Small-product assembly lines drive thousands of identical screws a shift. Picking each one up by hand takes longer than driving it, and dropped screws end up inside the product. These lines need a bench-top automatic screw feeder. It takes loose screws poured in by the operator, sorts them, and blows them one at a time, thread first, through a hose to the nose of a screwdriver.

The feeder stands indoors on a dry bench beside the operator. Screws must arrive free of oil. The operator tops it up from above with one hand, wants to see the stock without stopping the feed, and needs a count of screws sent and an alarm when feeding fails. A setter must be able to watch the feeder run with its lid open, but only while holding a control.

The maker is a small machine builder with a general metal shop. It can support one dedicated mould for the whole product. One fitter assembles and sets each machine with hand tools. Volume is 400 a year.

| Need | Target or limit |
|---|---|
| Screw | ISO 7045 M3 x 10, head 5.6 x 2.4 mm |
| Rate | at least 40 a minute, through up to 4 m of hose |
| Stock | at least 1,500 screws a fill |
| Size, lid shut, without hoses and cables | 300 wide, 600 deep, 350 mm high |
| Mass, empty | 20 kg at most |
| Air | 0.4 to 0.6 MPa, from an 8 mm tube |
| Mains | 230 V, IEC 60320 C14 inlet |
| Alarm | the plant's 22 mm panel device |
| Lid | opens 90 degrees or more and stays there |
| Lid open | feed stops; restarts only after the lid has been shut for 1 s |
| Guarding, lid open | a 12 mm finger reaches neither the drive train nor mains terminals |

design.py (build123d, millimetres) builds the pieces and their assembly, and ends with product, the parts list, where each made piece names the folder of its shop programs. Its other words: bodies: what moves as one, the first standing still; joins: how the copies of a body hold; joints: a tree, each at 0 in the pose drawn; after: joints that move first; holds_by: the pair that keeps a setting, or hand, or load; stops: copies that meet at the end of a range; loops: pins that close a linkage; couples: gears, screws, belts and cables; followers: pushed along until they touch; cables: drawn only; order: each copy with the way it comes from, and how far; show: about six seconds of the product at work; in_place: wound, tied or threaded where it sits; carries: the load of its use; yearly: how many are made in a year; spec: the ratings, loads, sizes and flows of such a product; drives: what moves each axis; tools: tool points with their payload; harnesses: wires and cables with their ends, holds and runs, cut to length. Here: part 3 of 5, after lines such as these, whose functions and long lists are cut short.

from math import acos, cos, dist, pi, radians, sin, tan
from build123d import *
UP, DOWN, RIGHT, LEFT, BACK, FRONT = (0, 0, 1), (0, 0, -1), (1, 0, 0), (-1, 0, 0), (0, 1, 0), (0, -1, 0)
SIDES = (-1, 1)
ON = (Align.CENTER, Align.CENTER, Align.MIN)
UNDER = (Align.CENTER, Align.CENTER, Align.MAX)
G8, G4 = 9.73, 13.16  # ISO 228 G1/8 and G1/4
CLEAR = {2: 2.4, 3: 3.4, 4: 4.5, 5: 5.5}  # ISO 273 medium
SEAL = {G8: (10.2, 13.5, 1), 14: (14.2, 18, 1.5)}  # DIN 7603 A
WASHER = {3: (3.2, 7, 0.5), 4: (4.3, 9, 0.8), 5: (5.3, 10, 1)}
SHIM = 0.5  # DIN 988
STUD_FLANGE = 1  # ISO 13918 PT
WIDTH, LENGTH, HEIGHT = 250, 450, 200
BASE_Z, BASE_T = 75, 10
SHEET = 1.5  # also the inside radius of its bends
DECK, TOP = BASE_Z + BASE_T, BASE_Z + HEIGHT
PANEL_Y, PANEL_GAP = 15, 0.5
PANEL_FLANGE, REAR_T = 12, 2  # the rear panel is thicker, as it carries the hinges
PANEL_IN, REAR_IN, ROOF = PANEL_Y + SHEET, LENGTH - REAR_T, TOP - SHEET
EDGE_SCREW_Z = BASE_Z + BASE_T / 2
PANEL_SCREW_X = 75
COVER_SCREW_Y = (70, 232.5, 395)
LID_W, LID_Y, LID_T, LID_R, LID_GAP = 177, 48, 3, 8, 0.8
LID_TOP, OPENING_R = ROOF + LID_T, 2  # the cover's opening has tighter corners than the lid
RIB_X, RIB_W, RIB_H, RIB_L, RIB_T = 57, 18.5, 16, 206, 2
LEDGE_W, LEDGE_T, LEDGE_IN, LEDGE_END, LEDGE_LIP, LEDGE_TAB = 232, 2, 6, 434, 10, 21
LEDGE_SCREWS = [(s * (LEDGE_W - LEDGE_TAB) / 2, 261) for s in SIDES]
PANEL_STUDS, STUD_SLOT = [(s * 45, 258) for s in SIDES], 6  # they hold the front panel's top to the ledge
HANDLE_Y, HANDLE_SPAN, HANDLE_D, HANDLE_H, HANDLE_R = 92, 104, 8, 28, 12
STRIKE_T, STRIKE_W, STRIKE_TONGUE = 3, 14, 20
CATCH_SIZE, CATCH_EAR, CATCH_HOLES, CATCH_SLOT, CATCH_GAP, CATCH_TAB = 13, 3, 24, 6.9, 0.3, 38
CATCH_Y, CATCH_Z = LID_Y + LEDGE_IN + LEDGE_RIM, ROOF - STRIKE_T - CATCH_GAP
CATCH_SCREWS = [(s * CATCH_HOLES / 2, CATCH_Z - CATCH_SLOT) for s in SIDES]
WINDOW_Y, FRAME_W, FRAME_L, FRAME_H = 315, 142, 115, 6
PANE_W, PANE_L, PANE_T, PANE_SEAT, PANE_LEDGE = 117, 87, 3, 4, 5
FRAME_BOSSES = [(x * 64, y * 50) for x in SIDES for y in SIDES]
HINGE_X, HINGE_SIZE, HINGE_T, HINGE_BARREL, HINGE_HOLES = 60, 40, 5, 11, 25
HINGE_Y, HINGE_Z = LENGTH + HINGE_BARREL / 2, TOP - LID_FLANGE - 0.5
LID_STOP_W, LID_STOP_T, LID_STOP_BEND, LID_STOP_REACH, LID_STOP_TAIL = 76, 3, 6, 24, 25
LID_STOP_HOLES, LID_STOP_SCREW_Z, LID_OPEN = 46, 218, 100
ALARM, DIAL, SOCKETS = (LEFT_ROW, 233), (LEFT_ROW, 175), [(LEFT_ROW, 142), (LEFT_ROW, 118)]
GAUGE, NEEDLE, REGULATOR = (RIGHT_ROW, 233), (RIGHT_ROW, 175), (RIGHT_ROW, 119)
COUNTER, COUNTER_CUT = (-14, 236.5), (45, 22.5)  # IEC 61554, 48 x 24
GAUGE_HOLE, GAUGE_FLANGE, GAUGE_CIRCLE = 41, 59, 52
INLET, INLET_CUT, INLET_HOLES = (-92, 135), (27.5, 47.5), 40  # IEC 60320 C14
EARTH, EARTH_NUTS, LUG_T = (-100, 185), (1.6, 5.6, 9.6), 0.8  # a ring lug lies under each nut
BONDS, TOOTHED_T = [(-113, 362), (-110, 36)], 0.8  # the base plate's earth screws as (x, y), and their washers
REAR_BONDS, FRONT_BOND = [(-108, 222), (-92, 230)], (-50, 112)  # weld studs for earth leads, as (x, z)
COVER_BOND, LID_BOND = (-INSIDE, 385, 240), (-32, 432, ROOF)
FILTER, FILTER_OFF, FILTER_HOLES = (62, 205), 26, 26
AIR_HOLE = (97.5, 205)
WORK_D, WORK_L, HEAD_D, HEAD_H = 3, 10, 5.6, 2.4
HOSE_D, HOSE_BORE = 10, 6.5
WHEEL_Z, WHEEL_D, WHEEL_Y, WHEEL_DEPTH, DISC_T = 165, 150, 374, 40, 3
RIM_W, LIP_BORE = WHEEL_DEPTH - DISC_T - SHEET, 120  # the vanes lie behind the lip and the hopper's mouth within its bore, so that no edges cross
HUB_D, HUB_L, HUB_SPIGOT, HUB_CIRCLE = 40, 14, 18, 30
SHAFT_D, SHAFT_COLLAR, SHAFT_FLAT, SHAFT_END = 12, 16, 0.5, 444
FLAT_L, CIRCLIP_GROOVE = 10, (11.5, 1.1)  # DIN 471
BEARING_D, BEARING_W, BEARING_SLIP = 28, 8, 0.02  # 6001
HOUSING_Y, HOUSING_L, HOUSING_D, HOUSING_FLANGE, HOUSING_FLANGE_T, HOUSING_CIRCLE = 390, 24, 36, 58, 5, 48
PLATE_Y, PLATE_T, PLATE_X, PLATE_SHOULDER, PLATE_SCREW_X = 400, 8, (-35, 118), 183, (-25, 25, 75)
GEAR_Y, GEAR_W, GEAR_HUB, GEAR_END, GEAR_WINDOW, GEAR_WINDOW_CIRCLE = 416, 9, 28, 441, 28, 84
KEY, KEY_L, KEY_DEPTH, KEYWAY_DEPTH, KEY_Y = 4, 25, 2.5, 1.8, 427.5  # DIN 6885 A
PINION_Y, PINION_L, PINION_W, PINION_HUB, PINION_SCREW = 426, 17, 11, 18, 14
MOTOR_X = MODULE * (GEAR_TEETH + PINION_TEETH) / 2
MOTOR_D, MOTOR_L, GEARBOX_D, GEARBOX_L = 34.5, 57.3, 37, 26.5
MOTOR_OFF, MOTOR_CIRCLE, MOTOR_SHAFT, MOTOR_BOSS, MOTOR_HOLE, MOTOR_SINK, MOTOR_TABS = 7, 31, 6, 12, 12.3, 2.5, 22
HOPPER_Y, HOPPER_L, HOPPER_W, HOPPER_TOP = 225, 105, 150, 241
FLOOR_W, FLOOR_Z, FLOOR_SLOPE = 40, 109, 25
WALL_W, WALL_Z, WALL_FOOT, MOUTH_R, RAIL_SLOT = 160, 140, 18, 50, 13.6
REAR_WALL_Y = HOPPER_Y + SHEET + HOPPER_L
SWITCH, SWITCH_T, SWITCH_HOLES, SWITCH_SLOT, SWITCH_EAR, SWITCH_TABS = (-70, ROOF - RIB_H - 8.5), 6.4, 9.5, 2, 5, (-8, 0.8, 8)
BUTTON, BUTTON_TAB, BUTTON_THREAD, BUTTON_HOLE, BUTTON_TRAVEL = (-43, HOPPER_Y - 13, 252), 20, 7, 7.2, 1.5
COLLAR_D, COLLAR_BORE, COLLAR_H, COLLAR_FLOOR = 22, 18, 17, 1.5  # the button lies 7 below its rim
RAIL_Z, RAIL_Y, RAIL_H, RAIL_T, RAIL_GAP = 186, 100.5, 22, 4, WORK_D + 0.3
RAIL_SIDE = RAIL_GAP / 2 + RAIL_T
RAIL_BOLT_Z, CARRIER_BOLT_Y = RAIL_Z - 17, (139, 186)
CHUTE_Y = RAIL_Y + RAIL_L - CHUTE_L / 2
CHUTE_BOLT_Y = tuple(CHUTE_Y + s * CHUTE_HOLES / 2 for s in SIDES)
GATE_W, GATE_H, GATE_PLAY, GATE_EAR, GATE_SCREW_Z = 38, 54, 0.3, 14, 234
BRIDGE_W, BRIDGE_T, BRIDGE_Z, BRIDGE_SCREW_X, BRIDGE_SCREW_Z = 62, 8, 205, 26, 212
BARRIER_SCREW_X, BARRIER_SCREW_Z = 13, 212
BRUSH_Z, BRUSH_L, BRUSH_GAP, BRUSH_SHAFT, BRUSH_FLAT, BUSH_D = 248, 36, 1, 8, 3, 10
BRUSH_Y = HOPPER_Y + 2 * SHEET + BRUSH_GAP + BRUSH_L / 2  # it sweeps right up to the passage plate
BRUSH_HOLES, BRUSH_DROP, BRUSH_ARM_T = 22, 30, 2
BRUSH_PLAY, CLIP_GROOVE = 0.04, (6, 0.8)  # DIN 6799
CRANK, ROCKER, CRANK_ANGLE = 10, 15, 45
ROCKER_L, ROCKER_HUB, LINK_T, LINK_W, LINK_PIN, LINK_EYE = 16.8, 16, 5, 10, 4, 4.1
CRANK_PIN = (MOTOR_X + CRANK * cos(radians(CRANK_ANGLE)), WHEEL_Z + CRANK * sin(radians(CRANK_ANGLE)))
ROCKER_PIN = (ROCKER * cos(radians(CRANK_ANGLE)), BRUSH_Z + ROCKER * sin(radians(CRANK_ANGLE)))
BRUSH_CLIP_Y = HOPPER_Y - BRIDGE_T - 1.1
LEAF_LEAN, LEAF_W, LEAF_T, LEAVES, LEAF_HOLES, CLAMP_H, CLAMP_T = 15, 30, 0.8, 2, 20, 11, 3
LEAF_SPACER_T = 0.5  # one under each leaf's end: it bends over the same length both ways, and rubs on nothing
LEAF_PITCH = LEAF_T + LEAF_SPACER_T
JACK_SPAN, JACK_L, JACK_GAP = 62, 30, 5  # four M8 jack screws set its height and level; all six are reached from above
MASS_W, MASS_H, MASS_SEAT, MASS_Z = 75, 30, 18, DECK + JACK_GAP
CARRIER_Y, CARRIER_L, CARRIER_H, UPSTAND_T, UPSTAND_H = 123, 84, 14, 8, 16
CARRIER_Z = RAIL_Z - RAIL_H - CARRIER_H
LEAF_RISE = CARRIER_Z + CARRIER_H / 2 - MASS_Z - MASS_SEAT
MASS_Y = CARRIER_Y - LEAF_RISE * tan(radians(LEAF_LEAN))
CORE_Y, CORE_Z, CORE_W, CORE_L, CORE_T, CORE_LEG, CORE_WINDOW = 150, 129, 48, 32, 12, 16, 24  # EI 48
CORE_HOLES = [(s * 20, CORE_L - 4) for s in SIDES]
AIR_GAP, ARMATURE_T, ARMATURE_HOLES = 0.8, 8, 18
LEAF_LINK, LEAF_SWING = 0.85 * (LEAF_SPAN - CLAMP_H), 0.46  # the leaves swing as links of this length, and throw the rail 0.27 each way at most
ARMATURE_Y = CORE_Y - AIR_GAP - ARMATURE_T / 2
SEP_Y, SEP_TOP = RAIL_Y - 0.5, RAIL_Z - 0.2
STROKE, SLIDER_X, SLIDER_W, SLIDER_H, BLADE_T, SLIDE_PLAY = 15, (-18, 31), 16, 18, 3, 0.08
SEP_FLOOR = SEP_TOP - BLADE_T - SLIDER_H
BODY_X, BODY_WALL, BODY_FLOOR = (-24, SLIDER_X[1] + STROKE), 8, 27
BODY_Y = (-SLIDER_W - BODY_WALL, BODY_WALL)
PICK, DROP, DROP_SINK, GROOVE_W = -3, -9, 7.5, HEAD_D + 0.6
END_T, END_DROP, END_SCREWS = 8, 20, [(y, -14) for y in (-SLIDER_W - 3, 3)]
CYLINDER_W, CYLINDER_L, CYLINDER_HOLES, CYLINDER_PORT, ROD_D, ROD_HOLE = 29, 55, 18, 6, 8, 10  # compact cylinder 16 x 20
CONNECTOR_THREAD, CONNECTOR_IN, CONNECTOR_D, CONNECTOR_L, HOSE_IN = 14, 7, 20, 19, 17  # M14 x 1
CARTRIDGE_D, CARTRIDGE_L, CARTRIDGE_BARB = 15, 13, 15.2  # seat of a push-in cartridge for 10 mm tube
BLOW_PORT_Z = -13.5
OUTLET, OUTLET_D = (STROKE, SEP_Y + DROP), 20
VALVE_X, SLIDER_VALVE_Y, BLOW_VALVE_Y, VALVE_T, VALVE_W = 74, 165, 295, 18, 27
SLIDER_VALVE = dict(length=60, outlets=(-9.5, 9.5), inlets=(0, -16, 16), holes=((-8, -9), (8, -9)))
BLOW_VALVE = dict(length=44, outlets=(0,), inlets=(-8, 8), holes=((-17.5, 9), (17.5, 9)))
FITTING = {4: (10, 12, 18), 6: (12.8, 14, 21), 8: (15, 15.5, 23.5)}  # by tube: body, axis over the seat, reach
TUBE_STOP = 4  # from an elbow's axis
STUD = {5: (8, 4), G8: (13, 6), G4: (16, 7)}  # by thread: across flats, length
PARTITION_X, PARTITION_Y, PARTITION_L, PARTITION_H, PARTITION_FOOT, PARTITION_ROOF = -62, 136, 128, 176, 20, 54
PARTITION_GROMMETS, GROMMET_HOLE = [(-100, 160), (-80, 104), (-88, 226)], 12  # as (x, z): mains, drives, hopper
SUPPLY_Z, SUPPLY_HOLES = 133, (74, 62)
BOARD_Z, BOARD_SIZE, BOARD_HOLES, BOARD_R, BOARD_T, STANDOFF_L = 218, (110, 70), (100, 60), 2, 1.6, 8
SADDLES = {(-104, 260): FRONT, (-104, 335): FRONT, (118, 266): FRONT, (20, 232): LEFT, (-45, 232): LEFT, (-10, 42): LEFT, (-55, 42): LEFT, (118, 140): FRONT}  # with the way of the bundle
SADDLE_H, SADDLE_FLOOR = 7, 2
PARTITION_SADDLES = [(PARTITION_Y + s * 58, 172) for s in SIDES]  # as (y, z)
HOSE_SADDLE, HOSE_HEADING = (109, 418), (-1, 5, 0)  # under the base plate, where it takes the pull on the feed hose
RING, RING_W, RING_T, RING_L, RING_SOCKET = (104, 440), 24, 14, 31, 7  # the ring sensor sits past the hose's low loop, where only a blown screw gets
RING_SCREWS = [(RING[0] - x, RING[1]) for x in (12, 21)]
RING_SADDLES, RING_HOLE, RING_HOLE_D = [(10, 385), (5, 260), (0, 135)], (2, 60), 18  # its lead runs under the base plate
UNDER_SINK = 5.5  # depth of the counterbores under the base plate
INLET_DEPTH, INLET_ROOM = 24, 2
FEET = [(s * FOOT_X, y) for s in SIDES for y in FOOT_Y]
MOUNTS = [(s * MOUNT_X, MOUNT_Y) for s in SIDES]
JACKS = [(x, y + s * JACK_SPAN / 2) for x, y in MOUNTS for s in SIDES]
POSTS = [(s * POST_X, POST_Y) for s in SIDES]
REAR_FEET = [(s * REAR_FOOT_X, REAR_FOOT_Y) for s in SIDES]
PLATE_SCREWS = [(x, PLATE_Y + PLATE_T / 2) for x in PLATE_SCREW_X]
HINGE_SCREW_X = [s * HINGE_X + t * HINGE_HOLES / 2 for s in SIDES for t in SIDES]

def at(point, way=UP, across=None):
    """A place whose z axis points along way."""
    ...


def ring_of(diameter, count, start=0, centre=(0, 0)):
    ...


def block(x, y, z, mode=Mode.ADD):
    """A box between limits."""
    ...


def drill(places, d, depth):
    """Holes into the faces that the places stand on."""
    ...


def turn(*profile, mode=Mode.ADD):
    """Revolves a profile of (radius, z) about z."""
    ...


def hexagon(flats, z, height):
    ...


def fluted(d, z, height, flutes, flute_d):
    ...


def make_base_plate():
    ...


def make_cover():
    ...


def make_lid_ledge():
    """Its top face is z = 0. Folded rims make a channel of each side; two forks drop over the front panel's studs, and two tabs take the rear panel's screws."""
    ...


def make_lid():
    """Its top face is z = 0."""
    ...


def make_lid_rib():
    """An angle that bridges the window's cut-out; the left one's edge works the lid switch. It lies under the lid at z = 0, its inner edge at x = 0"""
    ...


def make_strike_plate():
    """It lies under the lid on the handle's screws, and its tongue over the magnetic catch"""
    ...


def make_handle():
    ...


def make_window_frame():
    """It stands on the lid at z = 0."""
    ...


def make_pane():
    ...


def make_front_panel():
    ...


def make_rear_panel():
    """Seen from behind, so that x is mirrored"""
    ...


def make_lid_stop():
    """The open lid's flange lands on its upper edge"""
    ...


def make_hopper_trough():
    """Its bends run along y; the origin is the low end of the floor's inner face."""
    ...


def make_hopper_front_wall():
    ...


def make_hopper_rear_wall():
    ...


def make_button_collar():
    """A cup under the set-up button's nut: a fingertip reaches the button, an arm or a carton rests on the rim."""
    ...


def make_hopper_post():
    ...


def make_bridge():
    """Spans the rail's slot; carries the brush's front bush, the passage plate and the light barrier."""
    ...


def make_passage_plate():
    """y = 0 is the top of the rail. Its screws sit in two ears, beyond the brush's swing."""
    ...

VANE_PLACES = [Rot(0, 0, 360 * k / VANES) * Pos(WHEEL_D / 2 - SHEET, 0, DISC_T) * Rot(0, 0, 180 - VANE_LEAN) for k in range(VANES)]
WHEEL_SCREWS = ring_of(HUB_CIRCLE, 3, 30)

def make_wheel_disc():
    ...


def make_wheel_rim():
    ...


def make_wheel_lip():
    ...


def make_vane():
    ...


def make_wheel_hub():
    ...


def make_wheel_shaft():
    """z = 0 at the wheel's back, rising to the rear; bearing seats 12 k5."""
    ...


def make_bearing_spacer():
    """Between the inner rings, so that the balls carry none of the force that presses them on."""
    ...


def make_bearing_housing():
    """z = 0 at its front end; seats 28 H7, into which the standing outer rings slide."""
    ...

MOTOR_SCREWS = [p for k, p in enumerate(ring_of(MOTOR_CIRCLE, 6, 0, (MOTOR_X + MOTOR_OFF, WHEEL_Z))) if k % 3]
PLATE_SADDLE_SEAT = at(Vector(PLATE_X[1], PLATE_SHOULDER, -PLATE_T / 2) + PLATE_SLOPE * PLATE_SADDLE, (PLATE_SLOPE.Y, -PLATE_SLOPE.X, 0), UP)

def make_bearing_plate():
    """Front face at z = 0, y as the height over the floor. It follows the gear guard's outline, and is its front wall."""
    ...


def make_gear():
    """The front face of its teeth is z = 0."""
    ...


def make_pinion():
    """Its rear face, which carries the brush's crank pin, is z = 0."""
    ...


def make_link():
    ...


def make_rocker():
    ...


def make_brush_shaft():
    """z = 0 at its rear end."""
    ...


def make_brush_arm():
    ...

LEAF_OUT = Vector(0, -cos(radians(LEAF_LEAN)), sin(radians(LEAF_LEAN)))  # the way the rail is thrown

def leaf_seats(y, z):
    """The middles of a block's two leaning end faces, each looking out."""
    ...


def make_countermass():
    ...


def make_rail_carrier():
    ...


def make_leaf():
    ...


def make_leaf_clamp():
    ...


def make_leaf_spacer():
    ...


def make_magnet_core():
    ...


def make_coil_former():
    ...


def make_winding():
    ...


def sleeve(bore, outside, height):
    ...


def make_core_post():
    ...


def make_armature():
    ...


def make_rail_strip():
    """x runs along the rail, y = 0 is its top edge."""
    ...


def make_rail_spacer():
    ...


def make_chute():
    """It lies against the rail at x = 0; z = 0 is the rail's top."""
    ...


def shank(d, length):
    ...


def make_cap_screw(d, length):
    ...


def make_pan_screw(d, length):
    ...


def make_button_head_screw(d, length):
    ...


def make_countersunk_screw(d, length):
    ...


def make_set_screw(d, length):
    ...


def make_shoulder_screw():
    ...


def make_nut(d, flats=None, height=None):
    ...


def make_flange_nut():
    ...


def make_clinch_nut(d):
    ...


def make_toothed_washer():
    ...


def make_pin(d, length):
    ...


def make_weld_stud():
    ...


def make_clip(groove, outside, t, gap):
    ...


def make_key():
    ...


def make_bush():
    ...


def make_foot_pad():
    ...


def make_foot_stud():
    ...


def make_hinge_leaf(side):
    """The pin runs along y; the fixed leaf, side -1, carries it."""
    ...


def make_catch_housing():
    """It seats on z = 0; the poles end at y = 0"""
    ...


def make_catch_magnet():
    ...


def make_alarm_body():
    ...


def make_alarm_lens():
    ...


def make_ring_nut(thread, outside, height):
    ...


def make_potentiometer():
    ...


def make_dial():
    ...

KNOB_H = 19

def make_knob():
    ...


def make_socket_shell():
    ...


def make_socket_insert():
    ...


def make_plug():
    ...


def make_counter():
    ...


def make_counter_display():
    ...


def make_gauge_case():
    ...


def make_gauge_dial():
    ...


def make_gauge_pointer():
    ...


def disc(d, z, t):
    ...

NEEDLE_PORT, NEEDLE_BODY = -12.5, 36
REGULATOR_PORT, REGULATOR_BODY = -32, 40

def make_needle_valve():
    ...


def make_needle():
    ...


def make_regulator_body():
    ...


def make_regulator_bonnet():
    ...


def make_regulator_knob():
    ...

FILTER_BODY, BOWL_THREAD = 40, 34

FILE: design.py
def make_filter_head():
    """Its ports lie on x, its mounting pad at -y"""
    half = FILTER_BODY / 2
    ports = [at((s * half, 0, 0), (s, 0, 0)) for s in SIDES]
    with BuildPart() as head:
        Box(FILTER_BODY, FILTER_BODY, 26)
        chamfer(head.edges().filter_by(Axis.Z), 3)
        block((-17, 17), (-FILTER_OFF, -half), (-7, 7))
        drill(ports, G4, 12.5)
        drill(ports, 6, half)
        drill([at((0, 0, -13), DOWN)], BOWL_THREAD, 5.5)
        drill([at((s * FILTER_HOLES / 2, -FILTER_OFF, 0), FRONT) for s in SIDES], 4, 10)
    return head.part


def make_filter_bowl():
    with BuildPart() as bowl:
        turn((0, -72), (17, -72), (18, -13), (BOWL_THREAD / 2, -13), (BOWL_THREAD / 2, -8), (14.5, -8), (14, -69), (0, -69))
        for height, radius in ((-72, 10), (-69, 7)):
            fillet(bowl.edges().filter_by(GeomType.CIRCLE).filter_by_position(Axis.Z, height - 0.1, height + 0.1), radius)
        fluted(11, -84, 12, 10, 1.6)  # drain cock
    return bowl.part


def make_grommet(panel):
    groove, rim, lip = GROMMET_HOLE / 2, GROMMET_HOLE / 2 + panel, 2
    with BuildPart() as grommet:
        turn((4.1, -panel - lip), (rim, -panel - lip), (rim, -panel), (groove, -panel), (groove, 0), (rim, 0), (rim, lip), (4.1, lip))
    return grommet.part


INLET_TABS = [(0, -11.5), (-5, 17.5), (5, 17.5)]  # earth, and the switched poles


def make_inlet():
    pins = [(-7, -15.5), (7, -15.5), INLET_TABS[0]]
    with BuildPart() as inlet:
        with BuildSketch():
            RectangleRounded(31, 51.5, 2)
            SlotOverall(50, 12)
        extrude(amount=3)
        with BuildSketch():
            RectangleRounded(INLET_CUT[0] - 0.4, INLET_CUT[1] - 0.4, 2.3)
        extrude(amount=-INLET_DEPTH)
        with BuildSketch(Plane.XY.offset(3)):
            with Locations((0, -13.5)):
                Polygon((-12.3, -8.3), (12.3, -8.3), (12.3, 3.3), (7.3, 8.3), (-7.3, 8.3), (-12.3, 3.3), align=None)
        extrude(amount=-16.5, mode=Mode.SUBTRACT)
        with Locations(*[(x, y, -14) for x, y in pins]):
            Box(2, 4, 15.5, align=ON)
        with Locations(*[(x, y, -INLET_DEPTH) for x, y in INLET_TABS]):
            Box(0.8, 4.8, 8, align=UNDER)
        block((-9.6, 9.6), (7.5, 20.5), (-6, 3), Mode.SUBTRACT)
        with BuildSketch(Plane.XY.offset(3)):  # fuse drawer
            Rectangle(24, 8)
            Rectangle(23, 7, mode=Mode.SUBTRACT)
        extrude(amount=-1.5, mode=Mode.SUBTRACT)
        with Locations(*[(s * INLET_HOLES / 2, 0, 3) for s in SIDES]):
            CounterSinkHole(CLEAR[3] / 2, 3.36, 3, 90)
    return inlet.part


def make_inlet_rocker():
    with BuildPart() as rocker:
        with BuildSketch(Plane.XZ):
            Polygon((-8.8, 3.2), (0, 1.8), (8.8, 3.2), (8.2, -3), (-8.2, -3), align=None)
        extrude(amount=6.4, both=True)
    return rocker.part


# Bought units inside

def make_motor():
    """37 mm spur gear motor; the shaft is z, the gearbox's middle lies at -y."""
    with BuildPart() as motor:
        with Locations((0, -MOTOR_OFF)):
            Cylinder(GEARBOX_D / 2, GEARBOX_L, align=UNDER)
            Cylinder(MOTOR_D / 2, MOTOR_L, align=UNDER)
            Cylinder(5, MOTOR_L + 2.5, align=UNDER)
            with Locations(*[(s * MOTOR_TABS / 2, 0, -MOTOR_L) for s in SIDES]):
                Box(0.5, 3, 6, align=UNDER)
        Cylinder(MOTOR_BOSS / 2, 6, align=ON)
        drill([(0, 0, 6)], MOTOR_SHAFT + 0.06, 12)
        drill(ring_of(MOTOR_CIRCLE, 6, 30, (0, -MOTOR_OFF)), 3, 3)
    return motor.part


def make_motor_shaft():
    with BuildPart() as shaft:
        turn((0, -5.9), (MOTOR_SHAFT / 2, -5.9), (MOTOR_SHAFT / 2, 20.5), (2.5, 21), (0, 21))
        block((-3, 3), (MOTOR_SHAFT / 2 - SHAFT_FLAT, 3), (9, 21), Mode.SUBTRACT)
    return shaft.part


def make_brush_back():
    with BuildPart() as back:
        Box(BRUSH_L, 16, 2 * BRUSH_FLAT)
        drill([(s * BRUSH_HOLES / 2, 0, BRUSH_FLAT) for s in SIDES], 3, 2 * BRUSH_FLAT)
    return back.part


def make_bristles():
    reach = BRUSH_Z - BRUSH_DROP - RAIL_Z - HEAD_H - 0.2
    with BuildPart() as bristles:
        block((-BRUSH_L / 2, BRUSH_L / 2), (-10, -8), (-2, 2))
        with Locations(*[at((3.2 * k, -10, 0), FRONT) for k in range(-5, 6)]):
            Cylinder(1.4, reach - 10, align=ON)
    return bristles.part


CYLINDER_SCREWS = [(x * CYLINDER_HOLES / 2, y * CYLINDER_HOLES / 2) for x in SIDES for y in SIDES]
CYLINDER_PORTS = [at((0, -CYLINDER_W / 2, z), FRONT) for z in (-CYLINDER_PORT, CYLINDER_PORT - CYLINDER_L)]


def make_cylinder():
    """The rod leaves its face z = 0; ports at -y, a sensor groove at +x."""
    half = CYLINDER_W / 2
    with BuildPart() as body:
        with BuildSketch():
            RectangleRounded(CYLINDER_W, CYLINDER_W, 3)
        extrude(amount=-CYLINDER_L)
        block((half - 4.5, half), (-2, 2), (-CYLINDER_L, 0), Mode.SUBTRACT)
        drill(CYLINDER_SCREWS, 3.3, CYLINDER_L)
        drill(CYLINDER_SCREWS, 4, 8)
        drill(CYLINDER_PORTS, 5, 4.5)
        drill([(0, 0)], ROD_D + 0.1, CYLINDER_L - 8)
    return body.part


def make_piston_rod():
    with BuildPart() as rod:
        Cylinder(ROD_D / 2, CYLINDER_L - 4, align=UNDER)
        for s in SIDES:
            block((-4, 4), (s * 3.5, s * 4), (-3.5, 0), Mode.SUBTRACT)
        drill([(0, 0)], 4, 10)
    return rod.part


def make_reed_switch():
    with BuildPart() as switch:
        Box(5, 4, 22)
    return switch.part


def valve_ports(valve):
    return [at((x, VALVE_W / 2, VALVE_T / 2), BACK) for x in valve["outlets"]] + [at((x, -VALVE_W / 2, VALVE_T / 2), FRONT) for x in valve["inlets"]]


def make_valve_body(valve):
    """Lying on its side; outlets at +y, supply and exhausts at -y."""
    with BuildPart() as body:
        Box(valve["length"], VALVE_W, VALVE_T, align=ON)
        fillet(body.edges().filter_by(Axis.X), 1)
        drill([(x, y, VALVE_T) for x, y in valve["holes"]], 3.3, VALVE_T)
        drill(valve_ports(valve), G8, 8)
    return body.part


COIL_GLAND = at((46, 27.5, VALVE_T / 2), RIGHT)


def make_valve_coil():
    """Pilot block, coil and plug; x = 0 is the end of the valve's body."""
    with BuildPart() as coil:
        block((0, 38), (-13, 13), (0.3, VALVE_T - 0.3))
        block((13, 38), (13, 38.5), (1, VALVE_T - 1))
        with Locations(COIL_GLAND):
            Cylinder(6.5, 8, align=UNDER)
        with Locations(at((38, 0, VALVE_T / 2), RIGHT)):
            Cylinder(6, 4, align=ON)
    return coil.part


def fitting_stud(thread):
    flats, length = STUD[thread]
    hexagon(flats, 0, 5)
    shank(thread, length)


def make_elbow(thread, tube, ways=(RIGHT,), throttle=False):
    """A push-in elbow whose tube comes from +x; with two ways a branch tee; with a throttle a speed valve."""
    body, height, reach = FITTING[tube]
    with BuildPart() as elbow:
        fitting_stud(thread)
        turn((0, 5), (body / 2 + 0.3, 5), (body / 2 + 0.3, height + body / 2 - 0.5), (body / 2 - 0.7, height + body / 2 + 0.5), (0, height + body / 2 + 0.5))
        with Locations(*[at((0, 0, height), way) for way in ways]):
            Cylinder(body / 2, reach - 2.5, align=ON)
            Cylinder(tube / 2 + 2, reach, align=ON)
        if throttle:
            hexagon(7, height + body / 2, 3)
            fluted(6, height + body / 2 + 3, 6, 12, 0.8)
        mouths = [at((way[0] * reach, 0, height), way) for way in ways]
        drill(mouths, tube + 0.1, reach - TUBE_STOP)
        drill(mouths, 0.6 * tube, reach)
        drill([(0, 0, height + 0.4 * tube)], min(0.7 * tube, 0.5 * thread), 2 * height)
    return elbow.part


def make_straight_fitting(thread, tube):
    body, height, reach = FITTING[tube]
    with BuildPart() as fitting:
        fitting_stud(thread)
        Cylinder(body / 2, reach - 4.5, align=ON)
        Cylinder(tube / 2 + 2, reach - 2, align=ON)
        drill([(0, 0, reach - 2)], tube + 0.1, reach - 5)
        drill([(0, 0, reach)], 0.7 * tube, 2 * reach)
    return fitting.part


def make_gauge_fitting():
    """Push-in fitting with a female G1/8 thread."""
    with BuildPart() as fitting:
        hexagon(14, 0, 11)
        Cylinder(5, 23, align=ON)
        Cylinder(4, 25, align=ON)
        drill([at((0, 0, 0), DOWN)], G8, 7)
        drill([(0, 0, 25)], 4.1, 14)
        drill([(0, 0, 25)], 2.5, 25)
    return fitting.part


def make_hose_cartridge():
    """Its release collar stands out below z = 0, and its barb bites into the seat. Collet and O-ring are drawn as part of it"""
    bore, r, barb = HOSE_D / 2 + 0.05, CARTRIDGE_D / 2, CARTRIDGE_BARB / 2
    with BuildPart() as cartridge:
        turn((bore, -3), (r, -3), (r, -1.5), (bore + 1, -1.5), (bore + 1, 0), (r, 0), (r, 2), (barb, 2), (barb, 6), (r, 8), (r, CARTRIDGE_L - 0.5), (r - 0.5, CARTRIDGE_L), (bore, CARTRIDGE_L))
    return cartridge.part


def make_silencer():
    with BuildPart() as silencer:
        fitting_stud(G8)
        Cylinder(5, 6, align=ON)
        drill([at((0, 0, -6), DOWN)], 5, 9)
    return silencer.part


def make_light_barrier():
    """A fork astride the rail; y = 0 is the height of its screws."""
    with BuildPart() as fork:
        block((-20, 20), (-29, 6), (0, 10))
        block((-10, 10), (-29, -7), (0, 10), Mode.SUBTRACT)
        chamfer(fork.edges().filter_by(Axis.Z), 1)
        drill([(s * BARRIER_SCREW_X, 0, 10) for s in SIDES], 3.2, 10)
        drill([at((s * 10, RAIL_Z + HEAD_H / 2 - BARRIER_SCREW_Z, 5), (-s, 0, 0)) for s in SIDES], 1.5, 0.5)
    return fork.part


def make_ring_sensor():
    """The hose runs along z; it seats on its side -y."""
    with BuildPart() as sensor:
        with BuildSketch():
            Circle(RING_W / 2)
            Rectangle(RING_L, RING_W, align=(Align.MAX, Align.CENTER))
            Circle(15.1 / 2, mode=Mode.SUBTRACT)
        extrude(amount=RING_T / 2, both=True)
        with Locations(at((-RING_L, 0, 0), LEFT)):  # M8 connector, IEC 61076-2-104
            Cylinder(4, RING_SOCKET, align=ON)
        drill([at((x - RING[0], RING_W / 2, 0), BACK) for x, _ in RING_SCREWS], CLEAR[3], RING_W)
    return sensor.part


def make_lid_switch():
    with BuildPart() as switch:
        block((-9.9, 9.9), (-2.9, 7.3), (0, SWITCH_T))
        for x in SWITCH_TABS:
            block((x - 0.25, x + 0.25), (-9.3, -2.9), (1.6, 4.8))
        drill([(s * SWITCH_HOLES / 2, 0, SWITCH_T) for s in SIDES], 2.35, SWITCH_T)
    return switch.part


def make_switch_lever():
    with BuildPart() as lever:
        Cylinder(0.3, 3.6)
        block((0, 16), (0, 0.3), (-1.8, 1.8))
    return lever.part


BUTTON_LUGS = [(s * 2.5, 0, -18) for s in SIDES]


def make_button_body():
    with BuildPart() as body:
        turn((0, -14), (4.75, -14), (4.75, -SHEET), (BUTTON_THREAD / 2, -SHEET), (BUTTON_THREAD / 2, 4), (0, 4))
        drill([(0, 0, 4)], 4.1, 10 + BUTTON_TRAVEL)
        with Locations(*[(x, y, -14) for x, y, _ in BUTTON_LUGS]):
            Box(0.5, 2.5, 5, align=UNDER)
    return body.part


def make_button_plunger():
    with BuildPart() as plunger:
        turn((0, -6), (2, -6), (2, 6), (3, 6), (3, 10), (0, 10))
        fillet(plunger.edges().sort_by(Axis.Z)[-1], 1)
    return plunger.part


SUPPLY_SCREWS = [(x * SUPPLY_HOLES[0] / 2, y * SUPPLY_HOLES[1] / 2) for x in SIDES for y in SIDES]
SUPPLY_TERMINALS = [-33 + 9.5 * k for k in range(5)]  # L, N, PE, minus, plus
SUPPLY_LUGS = [(43, y, 17) for y in SUPPLY_TERMINALS]


def make_power_supply():
    """99 x 82 x 30, its terminals at +x."""
    with BuildPart() as supply:
        block((-49.5, 32.5), (-41, 41), (0, 30))
        block((32.5, 49.5), (-41, 41), (0, 6))
        block((32.5, 47.5), (-38.5, 10.5), (6, 17))
        for y in [SUPPLY_TERMINALS[0] - 9.5] + SUPPLY_TERMINALS:
            block((32.5, 47.5), (y + 4, y + 5.5), (17, 25))
        block((32.5, 49.5), (-38.5, 10.5), (25, 26.2))  # terminal cover
        with Locations((-8.5, 0, 30)):
            with GridLocations(9, 9, 8, 8):
                Cylinder(2.5, 1, align=UNDER, mode=Mode.SUBTRACT)
        drill([at((x, y, 0), DOWN) for x, y in SUPPLY_SCREWS], 3, 4)
    return supply.part


def make_tie_saddle():
    with BuildPart() as saddle:
        with BuildSketch():
            RectangleRounded(15, 9.5, 2)
        extrude(amount=SADDLE_H)
        block((-2.6, 2.6), (-5, 5), (4.5, 6), Mode.SUBTRACT)
        with Locations((0, 0, SADDLE_H)):
            CounterBoreHole(CLEAR[3] / 2, 3, SADDLE_H - SADDLE_FLOOR)
    return saddle.part


# Places

def front(point, y=PANEL_Y):
    return at((point[0], y, point[1]), FRONT)


def rear(point, y=LENGTH):
    return at((point[0], y, point[1]), BACK, LEFT)


def from_below(points):
    return [at((x, y, BASE_Z + UNDER_SINK), DOWN) for x, y in points]


def each(piece, places):
    return [place * piece for place in places]


WHEEL_AXIS, MOTOR_AXIS, BRUSH_AXIS = (0, WHEEL_Z), (MOTOR_X, WHEEL_Z), (0, BRUSH_Z)
WHEEL = front(WHEEL_AXIS, WHEEL_Y)
BEARINGS = [rear(WHEEL_AXIS, y) for y in (HOUSING_Y, HOUSING_Y + HOUSING_L - BEARING_W)]
MOTOR = at((MOTOR_X, PLATE_Y, WHEEL_Z), BACK, DOWN)
ROCKER_PLACE = front(BRUSH_AXIS, PINION_Y) * Rot(0, 0, CRANK_ANGLE)
LINK_PINS = [rear(pin, PINION_Y) for pin in (CRANK_PIN, ROCKER_PIN)]
LEAF_SEATS = leaf_seats(MASS_Y, MASS_Z + MASS_SEAT) + leaf_seats(CARRIER_Y, CARRIER_Z + CARRIER_H / 2)
CLAMPS = [seat * Pos(0, 0, LEAVES * LEAF_PITCH) for seat in LEAF_SEATS]
LEAF_PACKS = leaf_seats((MASS_Y + CARRIER_Y) / 2, MASS_Z + MASS_SEAT + LEAF_RISE / 2)
LEAF_ROOTS, LEAF_TIPS = ([Pos(LEAF_OUT.cross(Vector(RIGHT)) * s * LEAF_LINK / 2) * pack * Pos(0, 0, LEAF_PITCH + LEAF_SPACER_T / 2) for pack in LEAF_PACKS] for s in SIDES)
SEPARATOR = Pos(0, SEP_Y, SEP_FLOOR)
ROD_Y, ROD_Z = SEP_Y - SLIDER_W / 2, SEP_FLOOR + SLIDER_H / 2
CYLINDER = at((BODY_X[1] + END_T, ROD_Y, ROD_Z), LEFT)
REED = CYLINDER * Pos(CYLINDER_W / 2 - 2, 0, -24)
BARRIER = front((0, BARRIER_SCREW_Z), HOPPER_Y - BRIDGE_T)
CONNECTOR = SEPARATOR * Pos(STROKE, DROP, -BODY_FLOOR - SEAL[CONNECTOR_THREAD][2])
BLOW_PORT = SEPARATOR * at((STROKE, BODY_Y[0], BLOW_PORT_Z), FRONT)
VALVES = [at((VALVE_X, y, DECK), UP, FRONT) for y in (SLIDER_VALVE_Y, BLOW_VALVE_Y)]
COILS = [place * Pos(valve["length"] / 2, 0) for place, valve in zip(VALVES, (SLIDER_VALVE, BLOW_VALVE))]
SLIDER_PORTS = [VALVES[0] * port for port in valve_ports(SLIDER_VALVE)]  # B, A, P, R, S
BLOW_PORTS = [VALVES[1] * port for port in valve_ports(BLOW_VALVE)]  # A, P, R
FILTER_PLACE = Pos(FILTER[0], LENGTH + FILTER_OFF, FILTER[1])
HINGES = [at((s * HINGE_X, LENGTH, HINGE_Z), BACK, UP) for s in SIDES]
HINGE_SCREWS = [(x, HINGE_Z + s * HINGE_HOLES / 2) for s in SIDES for x in HINGE_SCREW_X]
LID_STOP_SCREWS = [(s * LID_STOP_HOLES / 2, LID_STOP_SCREW_Z) for s in SIDES]
INLET_SCREWS = [(INLET[0] + s * INLET_HOLES / 2, INLET[1]) for s in SIDES]
CATCH = at((0, CATCH_Y, CATCH_Z), BACK)
BOND_STUDS = [*[front(p, REAR_IN) for p in REAR_BONDS], rear(FRONT_BOND, PANEL_IN), at(COVER_BOND, RIGHT), at(LID_BOND, DOWN)]
ROCKER_SWITCH = rear(INLET) * Pos(0, 14, 2)
LID_SWITCH = rear(SWITCH, HOPPER_Y - SWITCH_T)
LEVER = LID_SWITCH * Pos(-8.6, 7.6, SWITCH_T / 2)
SUPPLY = at((PARTITION_X, PARTITION_Y, SUPPLY_Z), LEFT)
BOARD = at((PARTITION_X + SHEET - STANDOFF_L, PARTITION_Y, BOARD_Z), LEFT)
BOARD_CORNERS = [BOARD * Pos(x * BOARD_HOLES[0] / 2, y * BOARD_HOLES[1] / 2) for x in SIDES for y in SIDES]
TAPPED_SADDLES = [at((x, y, DECK), UP, way) for (x, y), way in SADDLES.items()] + [front((0, 0), PLATE_Y) * PLATE_SADDLE_SEAT, at((*HOSE_SADDLE, BASE_Z), DOWN, HOSE_HEADING)]
SHEET_SADDLES = [at((PARTITION_X, y, z), LEFT, DOWN) for y, z in PARTITION_SADDLES]
LEAD_SADDLES = [at((x, y, BASE_Z), DOWN, BACK) for x, y in RING_SADDLES]
RING_SENSOR = at((*RING, BASE_Z - RING_W / 2), BACK)
QUEUE = 17  # screws waiting on the rail
SIGNAL_WAY = [(-90, -36, 115), (-75, -44, 108), (-61, -48, 97), (-48, -46, 84), (-36, -40, 71), (-21, -26, 53), (-8, -7, 36), (6, 12, 21), (21, 33, 10), (40, 53, 4), (58, 72, 3), (76, 93, 3),
              (97, 116, 3), (118, 144, 3), (133, 167, 3), (146, 192, 3), (155, 219, 3), (162, 255, 3)]
HOSE_WAY = [(*OUTLET, 76), (34, 95, 30), (80, 103, 12), (140, 120, 7), (170, 160, 5), (177, 205, 5), (167, 250, 10), (146, 304, 30), (124, 365, 52)]


def aimed(port, way):
    """An elbow on a port, swivelled so that its tube leaves along way."""
    return at(port.position, tuple(port.z_axis.direction), way)


SPEED_VALVES = [aimed(CYLINDER * port, BACK) for port in CYLINDER_PORTS]
VALVE_ELBOWS = [aimed(port, UP) for port in SLIDER_PORTS[:2]]
TEE = aimed(SLIDER_PORTS[2], FRONT)
BLOW_ELBOWS = [aimed(BLOW_PORTS[1], FRONT), aimed(BLOW_PORTS[0], (0, -1, 2)),
               aimed(front(NEEDLE) * at((NEEDLE_BODY / 2, 0, NEEDLE_PORT), RIGHT), (0, 2, 1)), aimed(front(NEEDLE) * at((-NEEDLE_BODY / 2, 0, NEEDLE_PORT), LEFT), UP),
               aimed(BLOW_PORT * Pos(0, 0, SEAL[G8][2]), UP)]
SUPPLY_ELBOWS = [aimed(FILTER_PLACE * at((FILTER_BODY / 2, 0, 0), RIGHT), FRONT), aimed(front(REGULATOR) * at((REGULATOR_BODY / 2, 0, REGULATOR_PORT), RIGHT), BACK)]
REGULATOR_ELBOW = aimed(front(REGULATOR) * at((-REGULATOR_BODY / 2, 0, REGULATOR_PORT), LEFT), BACK)
GAUGE_TAP = front(REGULATOR) * at((0, REGULATOR_BODY / 2, REGULATOR_PORT), BACK)
GAUGE_FITTING = rear(GAUGE, PANEL_Y + 26)

if __name__ == "__main__":
    assembly = Compound(children=[
        Pos(0, 0, BASE_Z) * make_base_plate(),  # Base plate-1
        *each(make_foot_pad(), [Pos(x, y) for x, y in FEET]),  # Foot pad
        *each(make_foot_stud(), [Pos(x, y) for x, y in FEET]),  # Foot stud
        *each(make_nut(10), [at((x, y, BASE_Z), DOWN) for x, y in FEET]),  # Foot nut
        Pos(0, 0, BASE_Z) * make_cover(),  # Cover-1

        Pos(0, 0, ROOF) * make_lid_ledge(),  # Lid ledge-1
        *each(make_clinch_nut(4), [front(p, REAR_IN - LEDGE_T) for p in LEDGE_SCREWS]),  # Ledge nut
        *each(make_pan_screw(4, 8), [rear(p) for p in LEDGE_SCREWS]),  # Ledge screw
        *each(make_button_head_screw(4, 10), [at((s * WIDTH / 2, y, EDGE_SCREW_Z), (s, 0, 0)) for s in SIDES for y in COVER_SCREW_Y]),  # Cover screw
        CATCH * make_catch_housing(),  # Catch housing-1
        CATCH * make_catch_magnet(),  # Catch magnet-1
        *each(make_pan_screw(3, 8), [rear(p, CATCH_Y + CATCH_EAR) for p in CATCH_SCREWS]),  # Catch screw
        *each(make_clinch_nut(3), [front(p, CATCH_Y - LEDGE_T) for p in CATCH_SCREWS]),  # Catch nut
        front((0, 0)) * make_front_panel(),  # Front panel-1
        *each(make_weld_stud(), [rear(p, PANEL_IN) for p in PANEL_STUDS]),  # Panel stud
        *each(make_flange_nut(), [rear(p, PANEL_IN + LEDGE_T) for p in PANEL_STUDS]),  # Panel nut
        rear((0, 0)) * make_rear_panel(),  # Rear panel-1
        *each(make_button_head_screw(4, 10), [end((s * PANEL_SCREW_X, EDGE_SCREW_Z)) for end in (front, rear) for s in SIDES]),  # Panel screw
        *each(make_weld_stud(), BOND_STUDS[:-1]),  # Bonding stud
        BOND_STUDS[-1] * make_weld_stud(),  # Lid bonding stud-1
        *each(make_flange_nut(), [place * Pos(0, 0, STUD_FLANGE + LUG_T) for place in BOND_STUDS]),  # Bonding nut

        Pos(0, 0, LID_TOP) * make_lid(),  # Lid-1
        *each(make_lid_rib(), [at((s * RIB_X, WINDOW_Y, ROOF), UP, (s, 0, 0)) for s in SIDES]),  # Lid rib
        Pos(0, HANDLE_Y, LID_TOP) * make_handle(),  # Handle-1
        Pos(0, HANDLE_Y, ROOF) * make_strike_plate(),  # Strike plate-1
        *each(make_pan_screw(4, 12), [at((s * HANDLE_SPAN / 2, HANDLE_Y, ROOF - STRIKE_T), DOWN) for s in SIDES]),  # Handle screw
        Pos(0, WINDOW_Y, LID_TOP) * make_window_frame(),  # Window frame-1
        Pos(0, WINDOW_Y, LID_TOP + FRAME_H - PANE_SEAT) * make_pane(),  # Pane-1
        *each(make_pan_screw(2, 7), [at((x, WINDOW_Y + y, ROOF), DOWN) for x, y in FRAME_BOSSES]),  # Frame screw
        *each(make_hinge_leaf(-1), HINGES),  # Hinge fixed leaf
        *each(make_hinge_leaf(1), HINGES),  # Hinge lid leaf
        *each(make_countersunk_screw(4, 10), [rear(p, LENGTH + HINGE_T) for p in HINGE_SCREWS]),  # Hinge screw
        *each(make_clinch_nut(4), [front(p, REAR_IN if p[1] < HINGE_Z else LENGTH - LID_T) for p in HINGE_SCREWS]),  # Hinge nut
        Pos(0, LENGTH, LID_STOP_SCREW_Z) * make_lid_stop(),  # Lid stop-1
        *each(make_pan_screw(4, 8), [rear(p, LENGTH + LID_STOP_T) for p in LID_STOP_SCREWS]),  # Lid stop screw
        *each(make_clinch_nut(4), [front(p, REAR_IN) for p in LID_STOP_SCREWS]),  # Lid stop nut

        front(ALARM) * make_alarm_body(),  # Alarm body-1
        front(ALARM) * make_alarm_lens(),  # Alarm lens-1
        rear(ALARM, PANEL_IN) * make_ring_nut(22, 29, 8),  # Alarm nut-1
        front(DIAL) * make_potentiometer(),  # Potentiometer-1
        front(DIAL) * disc(6, -5.95, 22),  # Potentiometer shaft-1
        front(DIAL) * make_dial(),  # Dial-1
        front(DIAL, PANEL_Y - 0.5) * make_nut(8, 11, 2),  # Potentiometer nut-1
        front(DIAL) * make_knob(),  # Speed knob-1
        front(DIAL) * disc(15, KNOB_H - 0.5, 0.6),  # Knob cap-1
        front(DIAL) * at((0, 9, 12), BACK) * make_set_screw(3, 6),  # Knob screw-1
        *each(make_socket_shell(), [front(p) for p in SOCKETS]),  # Socket shell
        *each(make_socket_insert(), [front(p) for p in SOCKETS]),  # Socket insert
        *each(make_nut(12, 14, 2), [front(p) for p in SOCKETS]),  # Socket nut
        front(SOCKETS[1]) * make_plug(),  # Signal plug-1
        front(COUNTER) * make_counter(),  # Counter-1
        front(COUNTER) * make_counter_display(),  # Counter display-1
        front(GAUGE) * make_gauge_case(),  # Gauge case-1
        front(GAUGE) * make_gauge_dial(),  # Gauge dial-1
        front(GAUGE) * Rot(0, 0, 225) * make_gauge_pointer(),  # Gauge pointer-1
        front(GAUGE) * disc(40, 3.5, 1.5),  # Gauge glass-1
        *each(make_pan_screw(2, 6), [front(p, PANEL_Y - 1.5) for p in ring_of(GAUGE_CIRCLE, 3, 90, GAUGE)]),  # Gauge screw
        *each(make_nut(2), [rear(p, PANEL_IN) for p in ring_of(GAUGE_CIRCLE, 3, 90, GAUGE)]),  # Gauge nut
        front(NEEDLE) * make_needle_valve(),  # Needle valve-1
        front(NEEDLE) * make_needle(),  # Needle-1
        front(NEEDLE) * make_nut(12, 14, 3),  # Needle valve nut-1
        front(NEEDLE, PANEL_Y - 7) * make_ring_nut(5, 10, 3),  # Needle lock nut-1
        front(REGULATOR) * make_regulator_body(),  # Regulator body-1
        front(REGULATOR) * make_regulator_bonnet(),  # Regulator bonnet-1
        front(REGULATOR) * make_regulator_knob(),  # Regulator knob-1
        front(REGULATOR) * make_ring_nut(30, 37, 7),  # Regulator nut-1

        rear(INLET) * make_inlet(),  # Mains inlet-1
        ROCKER_SWITCH * Rot(0, -9, 0) * make_inlet_rocker(),  # Mains rocker-1
        *each(make_countersunk_screw(3, 8), [rear(p, LENGTH + 3) for p in INLET_SCREWS]),  # Inlet screw
        *each(make_clinch_nut(3), [front(p, REAR_IN) for p in INLET_SCREWS]),  # Inlet nut
        front(EARTH, LENGTH) * make_pin(4, 16),  # Earth stud-1
        *each(make_toothed_washer(), [front(EARTH, REAR_IN)] + [Pos(x, y, DECK) for x, y in BONDS]),  # Earth washer
        *each(make_pan_screw(4, 10), [Pos(x, y, DECK + TOOTHED_T + LUG_T) for x, y in BONDS]),  # Earth screw
        *each(make_nut(4), [front(EARTH, REAR_IN - y) for y in EARTH_NUTS]),  # Earth nut
        FILTER_PLACE * make_filter_head(),  # Filter head-1
        FILTER_PLACE * make_filter_bowl(),  # Filter bowl-1
        *each(make_pan_screw(4, 10), [front((FILTER[0] + s * FILTER_HOLES / 2, FILTER[1]), REAR_IN) for s in SIDES]),  # Filter screw
        FILTER_PLACE * at((-FILTER_BODY / 2, 0, 0), LEFT) * make_straight_fitting(G4, 8),  # Air inlet-1
        rear(AIR_HOLE) * make_grommet(REAR_T),  # Grommet-1

        front((0, 0), PLATE_Y) * make_bearing_plate(),  # Bearing plate-1
        *each(make_cap_screw(4, 16), from_below(PLATE_SCREWS)),  # Bearing plate screw
        rear(WHEEL_AXIS, HOUSING_Y) * make_bearing_housing(),  # Bearing housing-1
        *each(make_cap_screw(4, 12), [front(p, PLATE_Y - HOUSING_FLANGE_T) for p in ring_of(HOUSING_CIRCLE, 4, 45, WHEEL_AXIS)]),  # Housing screw
        *each(sleeve(17.2, BEARING_D, BEARING_W), BEARINGS),  # Bearing outer ring
        *each(sleeve(SHAFT_D, 17.1, BEARING_W), BEARINGS),  # Bearing inner ring
        rear(WHEEL_AXIS, HOUSING_Y + BEARING_W) * make_bearing_spacer(),  # Bearing spacer-1
        rear(WHEEL_AXIS, WHEEL_Y) * make_wheel_shaft(),  # Wheel shaft-1
        WHEEL * make_wheel_hub(),  # Wheel hub-1
        WHEEL * at((0, SHAFT_D / 2 - SHAFT_FLAT + 12, -HUB_L / 2), BACK) * make_set_screw(5, 12),  # Hub set screw-1
        WHEEL * make_wheel_disc(),  # Wheel disc-1
        WHEEL * Pos(0, 0, DISC_T) * make_wheel_rim(),  # Wheel rim-1
        WHEEL * Pos(0, 0, DISC_T + RIM_W) * make_wheel_lip(),  # Wheel lip-1
        *each(make_vane(), [WHEEL * place for place in VANE_PLACES]),  # Vane
        *each(make_countersunk_screw(3, 10), [WHEEL * Pos(x, y, DISC_T - 0.1) for x, y in WHEEL_SCREWS]),  # Wheel screw
        at((0, KEY_Y, WHEEL_Z + SHAFT_D / 2 - KEY_DEPTH), UP, BACK) * make_key(),  # Key-1
        front(WHEEL_AXIS, GEAR_Y) * make_gear(),  # Gear-1
        rear(WHEEL_AXIS, GEAR_END + 0.05) * make_clip(CIRCLIP_GROOVE[0], 15.5, 1, 2),  # Circlip-1
        MOTOR * make_motor(),  # Gear motor-1
        MOTOR * make_motor_shaft(),  # Motor shaft-1
        *each(make_pan_screw(3, 8), [rear(p, PLATE_Y + PLATE_T - MOTOR_SINK) for p in MOTOR_SCREWS]),  # Motor screw
        front(MOTOR_AXIS, PINION_Y) * make_pinion(),  # Pinion-1
        at((MOTOR_X - MOTOR_SHAFT / 2 + SHAFT_FLAT - 6, PINION_Y - PINION_SCREW, WHEEL_Z), LEFT) * make_set_screw(4, 6),  # Pinion set screw-1

        at((CRANK_PIN[0], PINION_Y + 1.5 * SHIM, CRANK_PIN[1]), BACK, (ROCKER_PIN[0] - CRANK_PIN[0], 0, ROCKER_PIN[1] - CRANK_PIN[1])) * make_link(),  # Link-1
        *each(make_shoulder_screw(), LINK_PINS),  # Link pin
        *each(sleeve(LINK_PIN, 8, SHIM), LINK_PINS),  # Link washer
        ROCKER_PLACE * make_rocker(),  # Rocker-1
        ROCKER_PLACE * at((0, BRUSH_SHAFT / 2 - SHAFT_FLAT + 5, ROCKER_L / 2), BACK) * make_set_screw(4, 5),  # Rocker set screw-1
        front(BRUSH_AXIS, PINION_Y) * make_brush_shaft(),  # Brush shaft-1
        *each(make_bush(), [front(BRUSH_AXIS, HOPPER_Y - BRIDGE_T), rear(BRUSH_AXIS, PLATE_Y + PLATE_T)]),  # Bush
        front(BRUSH_AXIS, BRUSH_CLIP_Y - 0.05) * make_clip(CLIP_GROOVE[0], 12, 0.7, 5.2),  # Brush clip-1
        at((BRUSH_FLAT, BRUSH_Y, BRUSH_Z), RIGHT) * make_brush_arm(),  # Brush arm-1
        at((0, BRUSH_Y, BRUSH_Z - BRUSH_DROP), RIGHT) * make_brush_back(),  # Brush back-1
        at((0, BRUSH_Y, BRUSH_Z - BRUSH_DROP), RIGHT) * make_bristles(),  # Bristles-1
        *each(make_pan_screw(3, 8), [at((BRUSH_FLAT + BRUSH_ARM_T, BRUSH_Y + s * BRUSH_HOLES / 2, z), RIGHT) for z in (BRUSH_Z - BRUSH_DROP, BRUSH_Z) for s in SIDES]),  # Brush screw

        Pos(0, REAR_WALL_Y, FLOOR_Z) * Rot(-FLOOR_SLOPE, 0, 0) * make_hopper_trough(),  # Hopper trough-1
        Pos(0, HOPPER_Y) * make_hopper_front_wall(),  # Hopper front wall-1
        Pos(0, REAR_WALL_Y) * make_hopper_rear_wall(),  # Hopper rear wall-1
        *each(make_clinch_nut(4), [Pos(x, y, DECK + SHEET) for x, y in REAR_FEET]),  # Hopper nut
        *each(sleeve(*WASHER[4]), [Pos(x, y, WALL_Z + SHEET) for x, y in POSTS]),  # Hopper washer
        *each(make_cap_screw(4, 8), from_below(REAR_FEET) + [Pos(x, y, WALL_Z + SHEET + WASHER[4][2]) for x, y in POSTS]),  # Hopper screw
        *each(make_hopper_post(), [Pos(x, y, DECK) for x, y in POSTS]),  # Hopper post
        *each(make_cap_screw(4, 12), from_below(POSTS)),  # Post screw
        front((0, 0), HOPPER_Y) * make_bridge(),  # Bridge-1
        *each(make_button_head_screw(3, 8), [rear((s * BRIDGE_SCREW_X, BRIDGE_SCREW_Z), HOPPER_Y + SHEET) for s in SIDES]),  # Bridge screw
        front((0, RAIL_Z), HOPPER_Y + 2 * SHEET) * make_passage_plate(),  # Passage plate-1
        *each(make_cap_screw(3, 10), [rear((s * BRIDGE_SCREW_X, GATE_SCREW_Z), HOPPER_Y + 2 * SHEET) for s in SIDES]),  # Passage plate screw
        BARRIER * make_light_barrier(),  # Light barrier-1
        *each(make_cap_screw(3, 16), [front((s * BARRIER_SCREW_X, BARRIER_SCREW_Z), HOPPER_Y - BRIDGE_T - 10) for s in SIDES]),  # Barrier screw
        LID_SWITCH * make_lid_switch(),  # Lid switch-1
        LEVER * Rot(0, 0, 2.4) * make_switch_lever(),  # Lid switch lever-1
        *each(make_pan_screw(2, 10), [front((SWITCH[0] + s * SWITCH_HOLES / 2, SWITCH[1]), HOPPER_Y - SWITCH_T) for s in SIDES]),  # Switch screw
        *each(make_nut(2), [rear((SWITCH[0] + s * SWITCH_HOLES / 2, SWITCH[1]), HOPPER_Y + SHEET) for s in SIDES]),  # Switch nut
        Pos(BUTTON) * make_button_body(),  # Set-up button-1
        Pos(BUTTON) * make_button_plunger(),  # Button plunger-1
        Pos(BUTTON) * make_button_collar(),  # Button collar-1
        Pos(BUTTON) * Pos(0, 0, COLLAR_FLOOR) * make_nut(BUTTON_THREAD, 10, 2),  # Button nut-1

        *each(make_set_screw(8, JACK_L), [Pos(x, y, DECK + JACK_L) for x, y in JACKS]),  # Jack screw
        *each(sleeve(*WASHER[5]), [Pos(x, y, MASS_Z + MASS_H) for x, y in MOUNTS]),  # Mount washer
        *each(make_cap_screw(5, 45), [Pos(x, y, MASS_Z + MASS_H + WASHER[5][2]) for x, y in MOUNTS]),  # Mount screw
        Pos(0, MASS_Y, MASS_Z) * make_countermass(),  # Countermass-1
        *each(make_core_post(), [Pos(x, CORE_Y + y, MASS_Z + MASS_H) for x, y in CORE_HOLES]),  # Core post
        Pos(0, CORE_Y, CORE_Z) * make_magnet_core(),  # Magnet core-1
        rear((0, CORE_Z + CORE_T / 2), CORE_Y + 1) * make_coil_former(),  # Coil former-1
        rear((0, CORE_Z + CORE_T / 2), CORE_Y + 2) * make_winding(),  # Winding-1
        *each(make_cap_screw(3, 25), [Pos(x, CORE_Y + y, CORE_Z + CORE_T) for x, y in CORE_HOLES]),  # Core screw
        *each(make_leaf(), [pack * Pos(0, 0, LEAF_SPACER_T + k * LEAF_PITCH) for pack in LEAF_PACKS for k in range(LEAVES)]),  # Leaf spring
        *each(make_leaf_spacer(), [seat * Pos(0, 0, k * LEAF_PITCH) for seat in LEAF_SEATS for k in range(LEAVES)]),  # Leaf spacer
        *each(make_leaf_clamp(), CLAMPS),  # Leaf clamp
        *each(make_cap_screw(4, 16), [clamp * Pos(s * LEAF_HOLES / 2, 0, CLAMP_T) for clamp in CLAMPS for s in SIDES]),  # Leaf screw
        Pos(0, CARRIER_Y, CARRIER_Z) * make_rail_carrier(),  # Rail carrier-1
        Pos(0, ARMATURE_Y, CARRIER_Z) * make_armature(),  # Armature-1
        *each(make_cap_screw(4, 30), [at((s * ARMATURE_HOLES / 2, ARMATURE_Y, CORE_Z), DOWN) for s in SIDES]),  # Armature screw
        *each(make_rail_strip(), [at((x, RAIL_Y, RAIL_Z), RIGHT) for x in (RAIL_GAP / 2, -RAIL_SIDE)]),  # Rail strip
        *each(make_rail_spacer(), [at((-RAIL_GAP / 2, y, RAIL_BOLT_Z), RIGHT) for y in CARRIER_BOLT_Y + CHUTE_BOLT_Y]),  # Rail spacer
        *each(make_cap_screw(3, 16), [at((-RAIL_SIDE, y, RAIL_BOLT_Z), LEFT) for y in CARRIER_BOLT_Y]),  # Rail screw
        *each(make_chute(), [at((s * RAIL_SIDE, CHUTE_Y, RAIL_Z), UP, (s, 0, 0)) for s in SIDES]),  # Chute
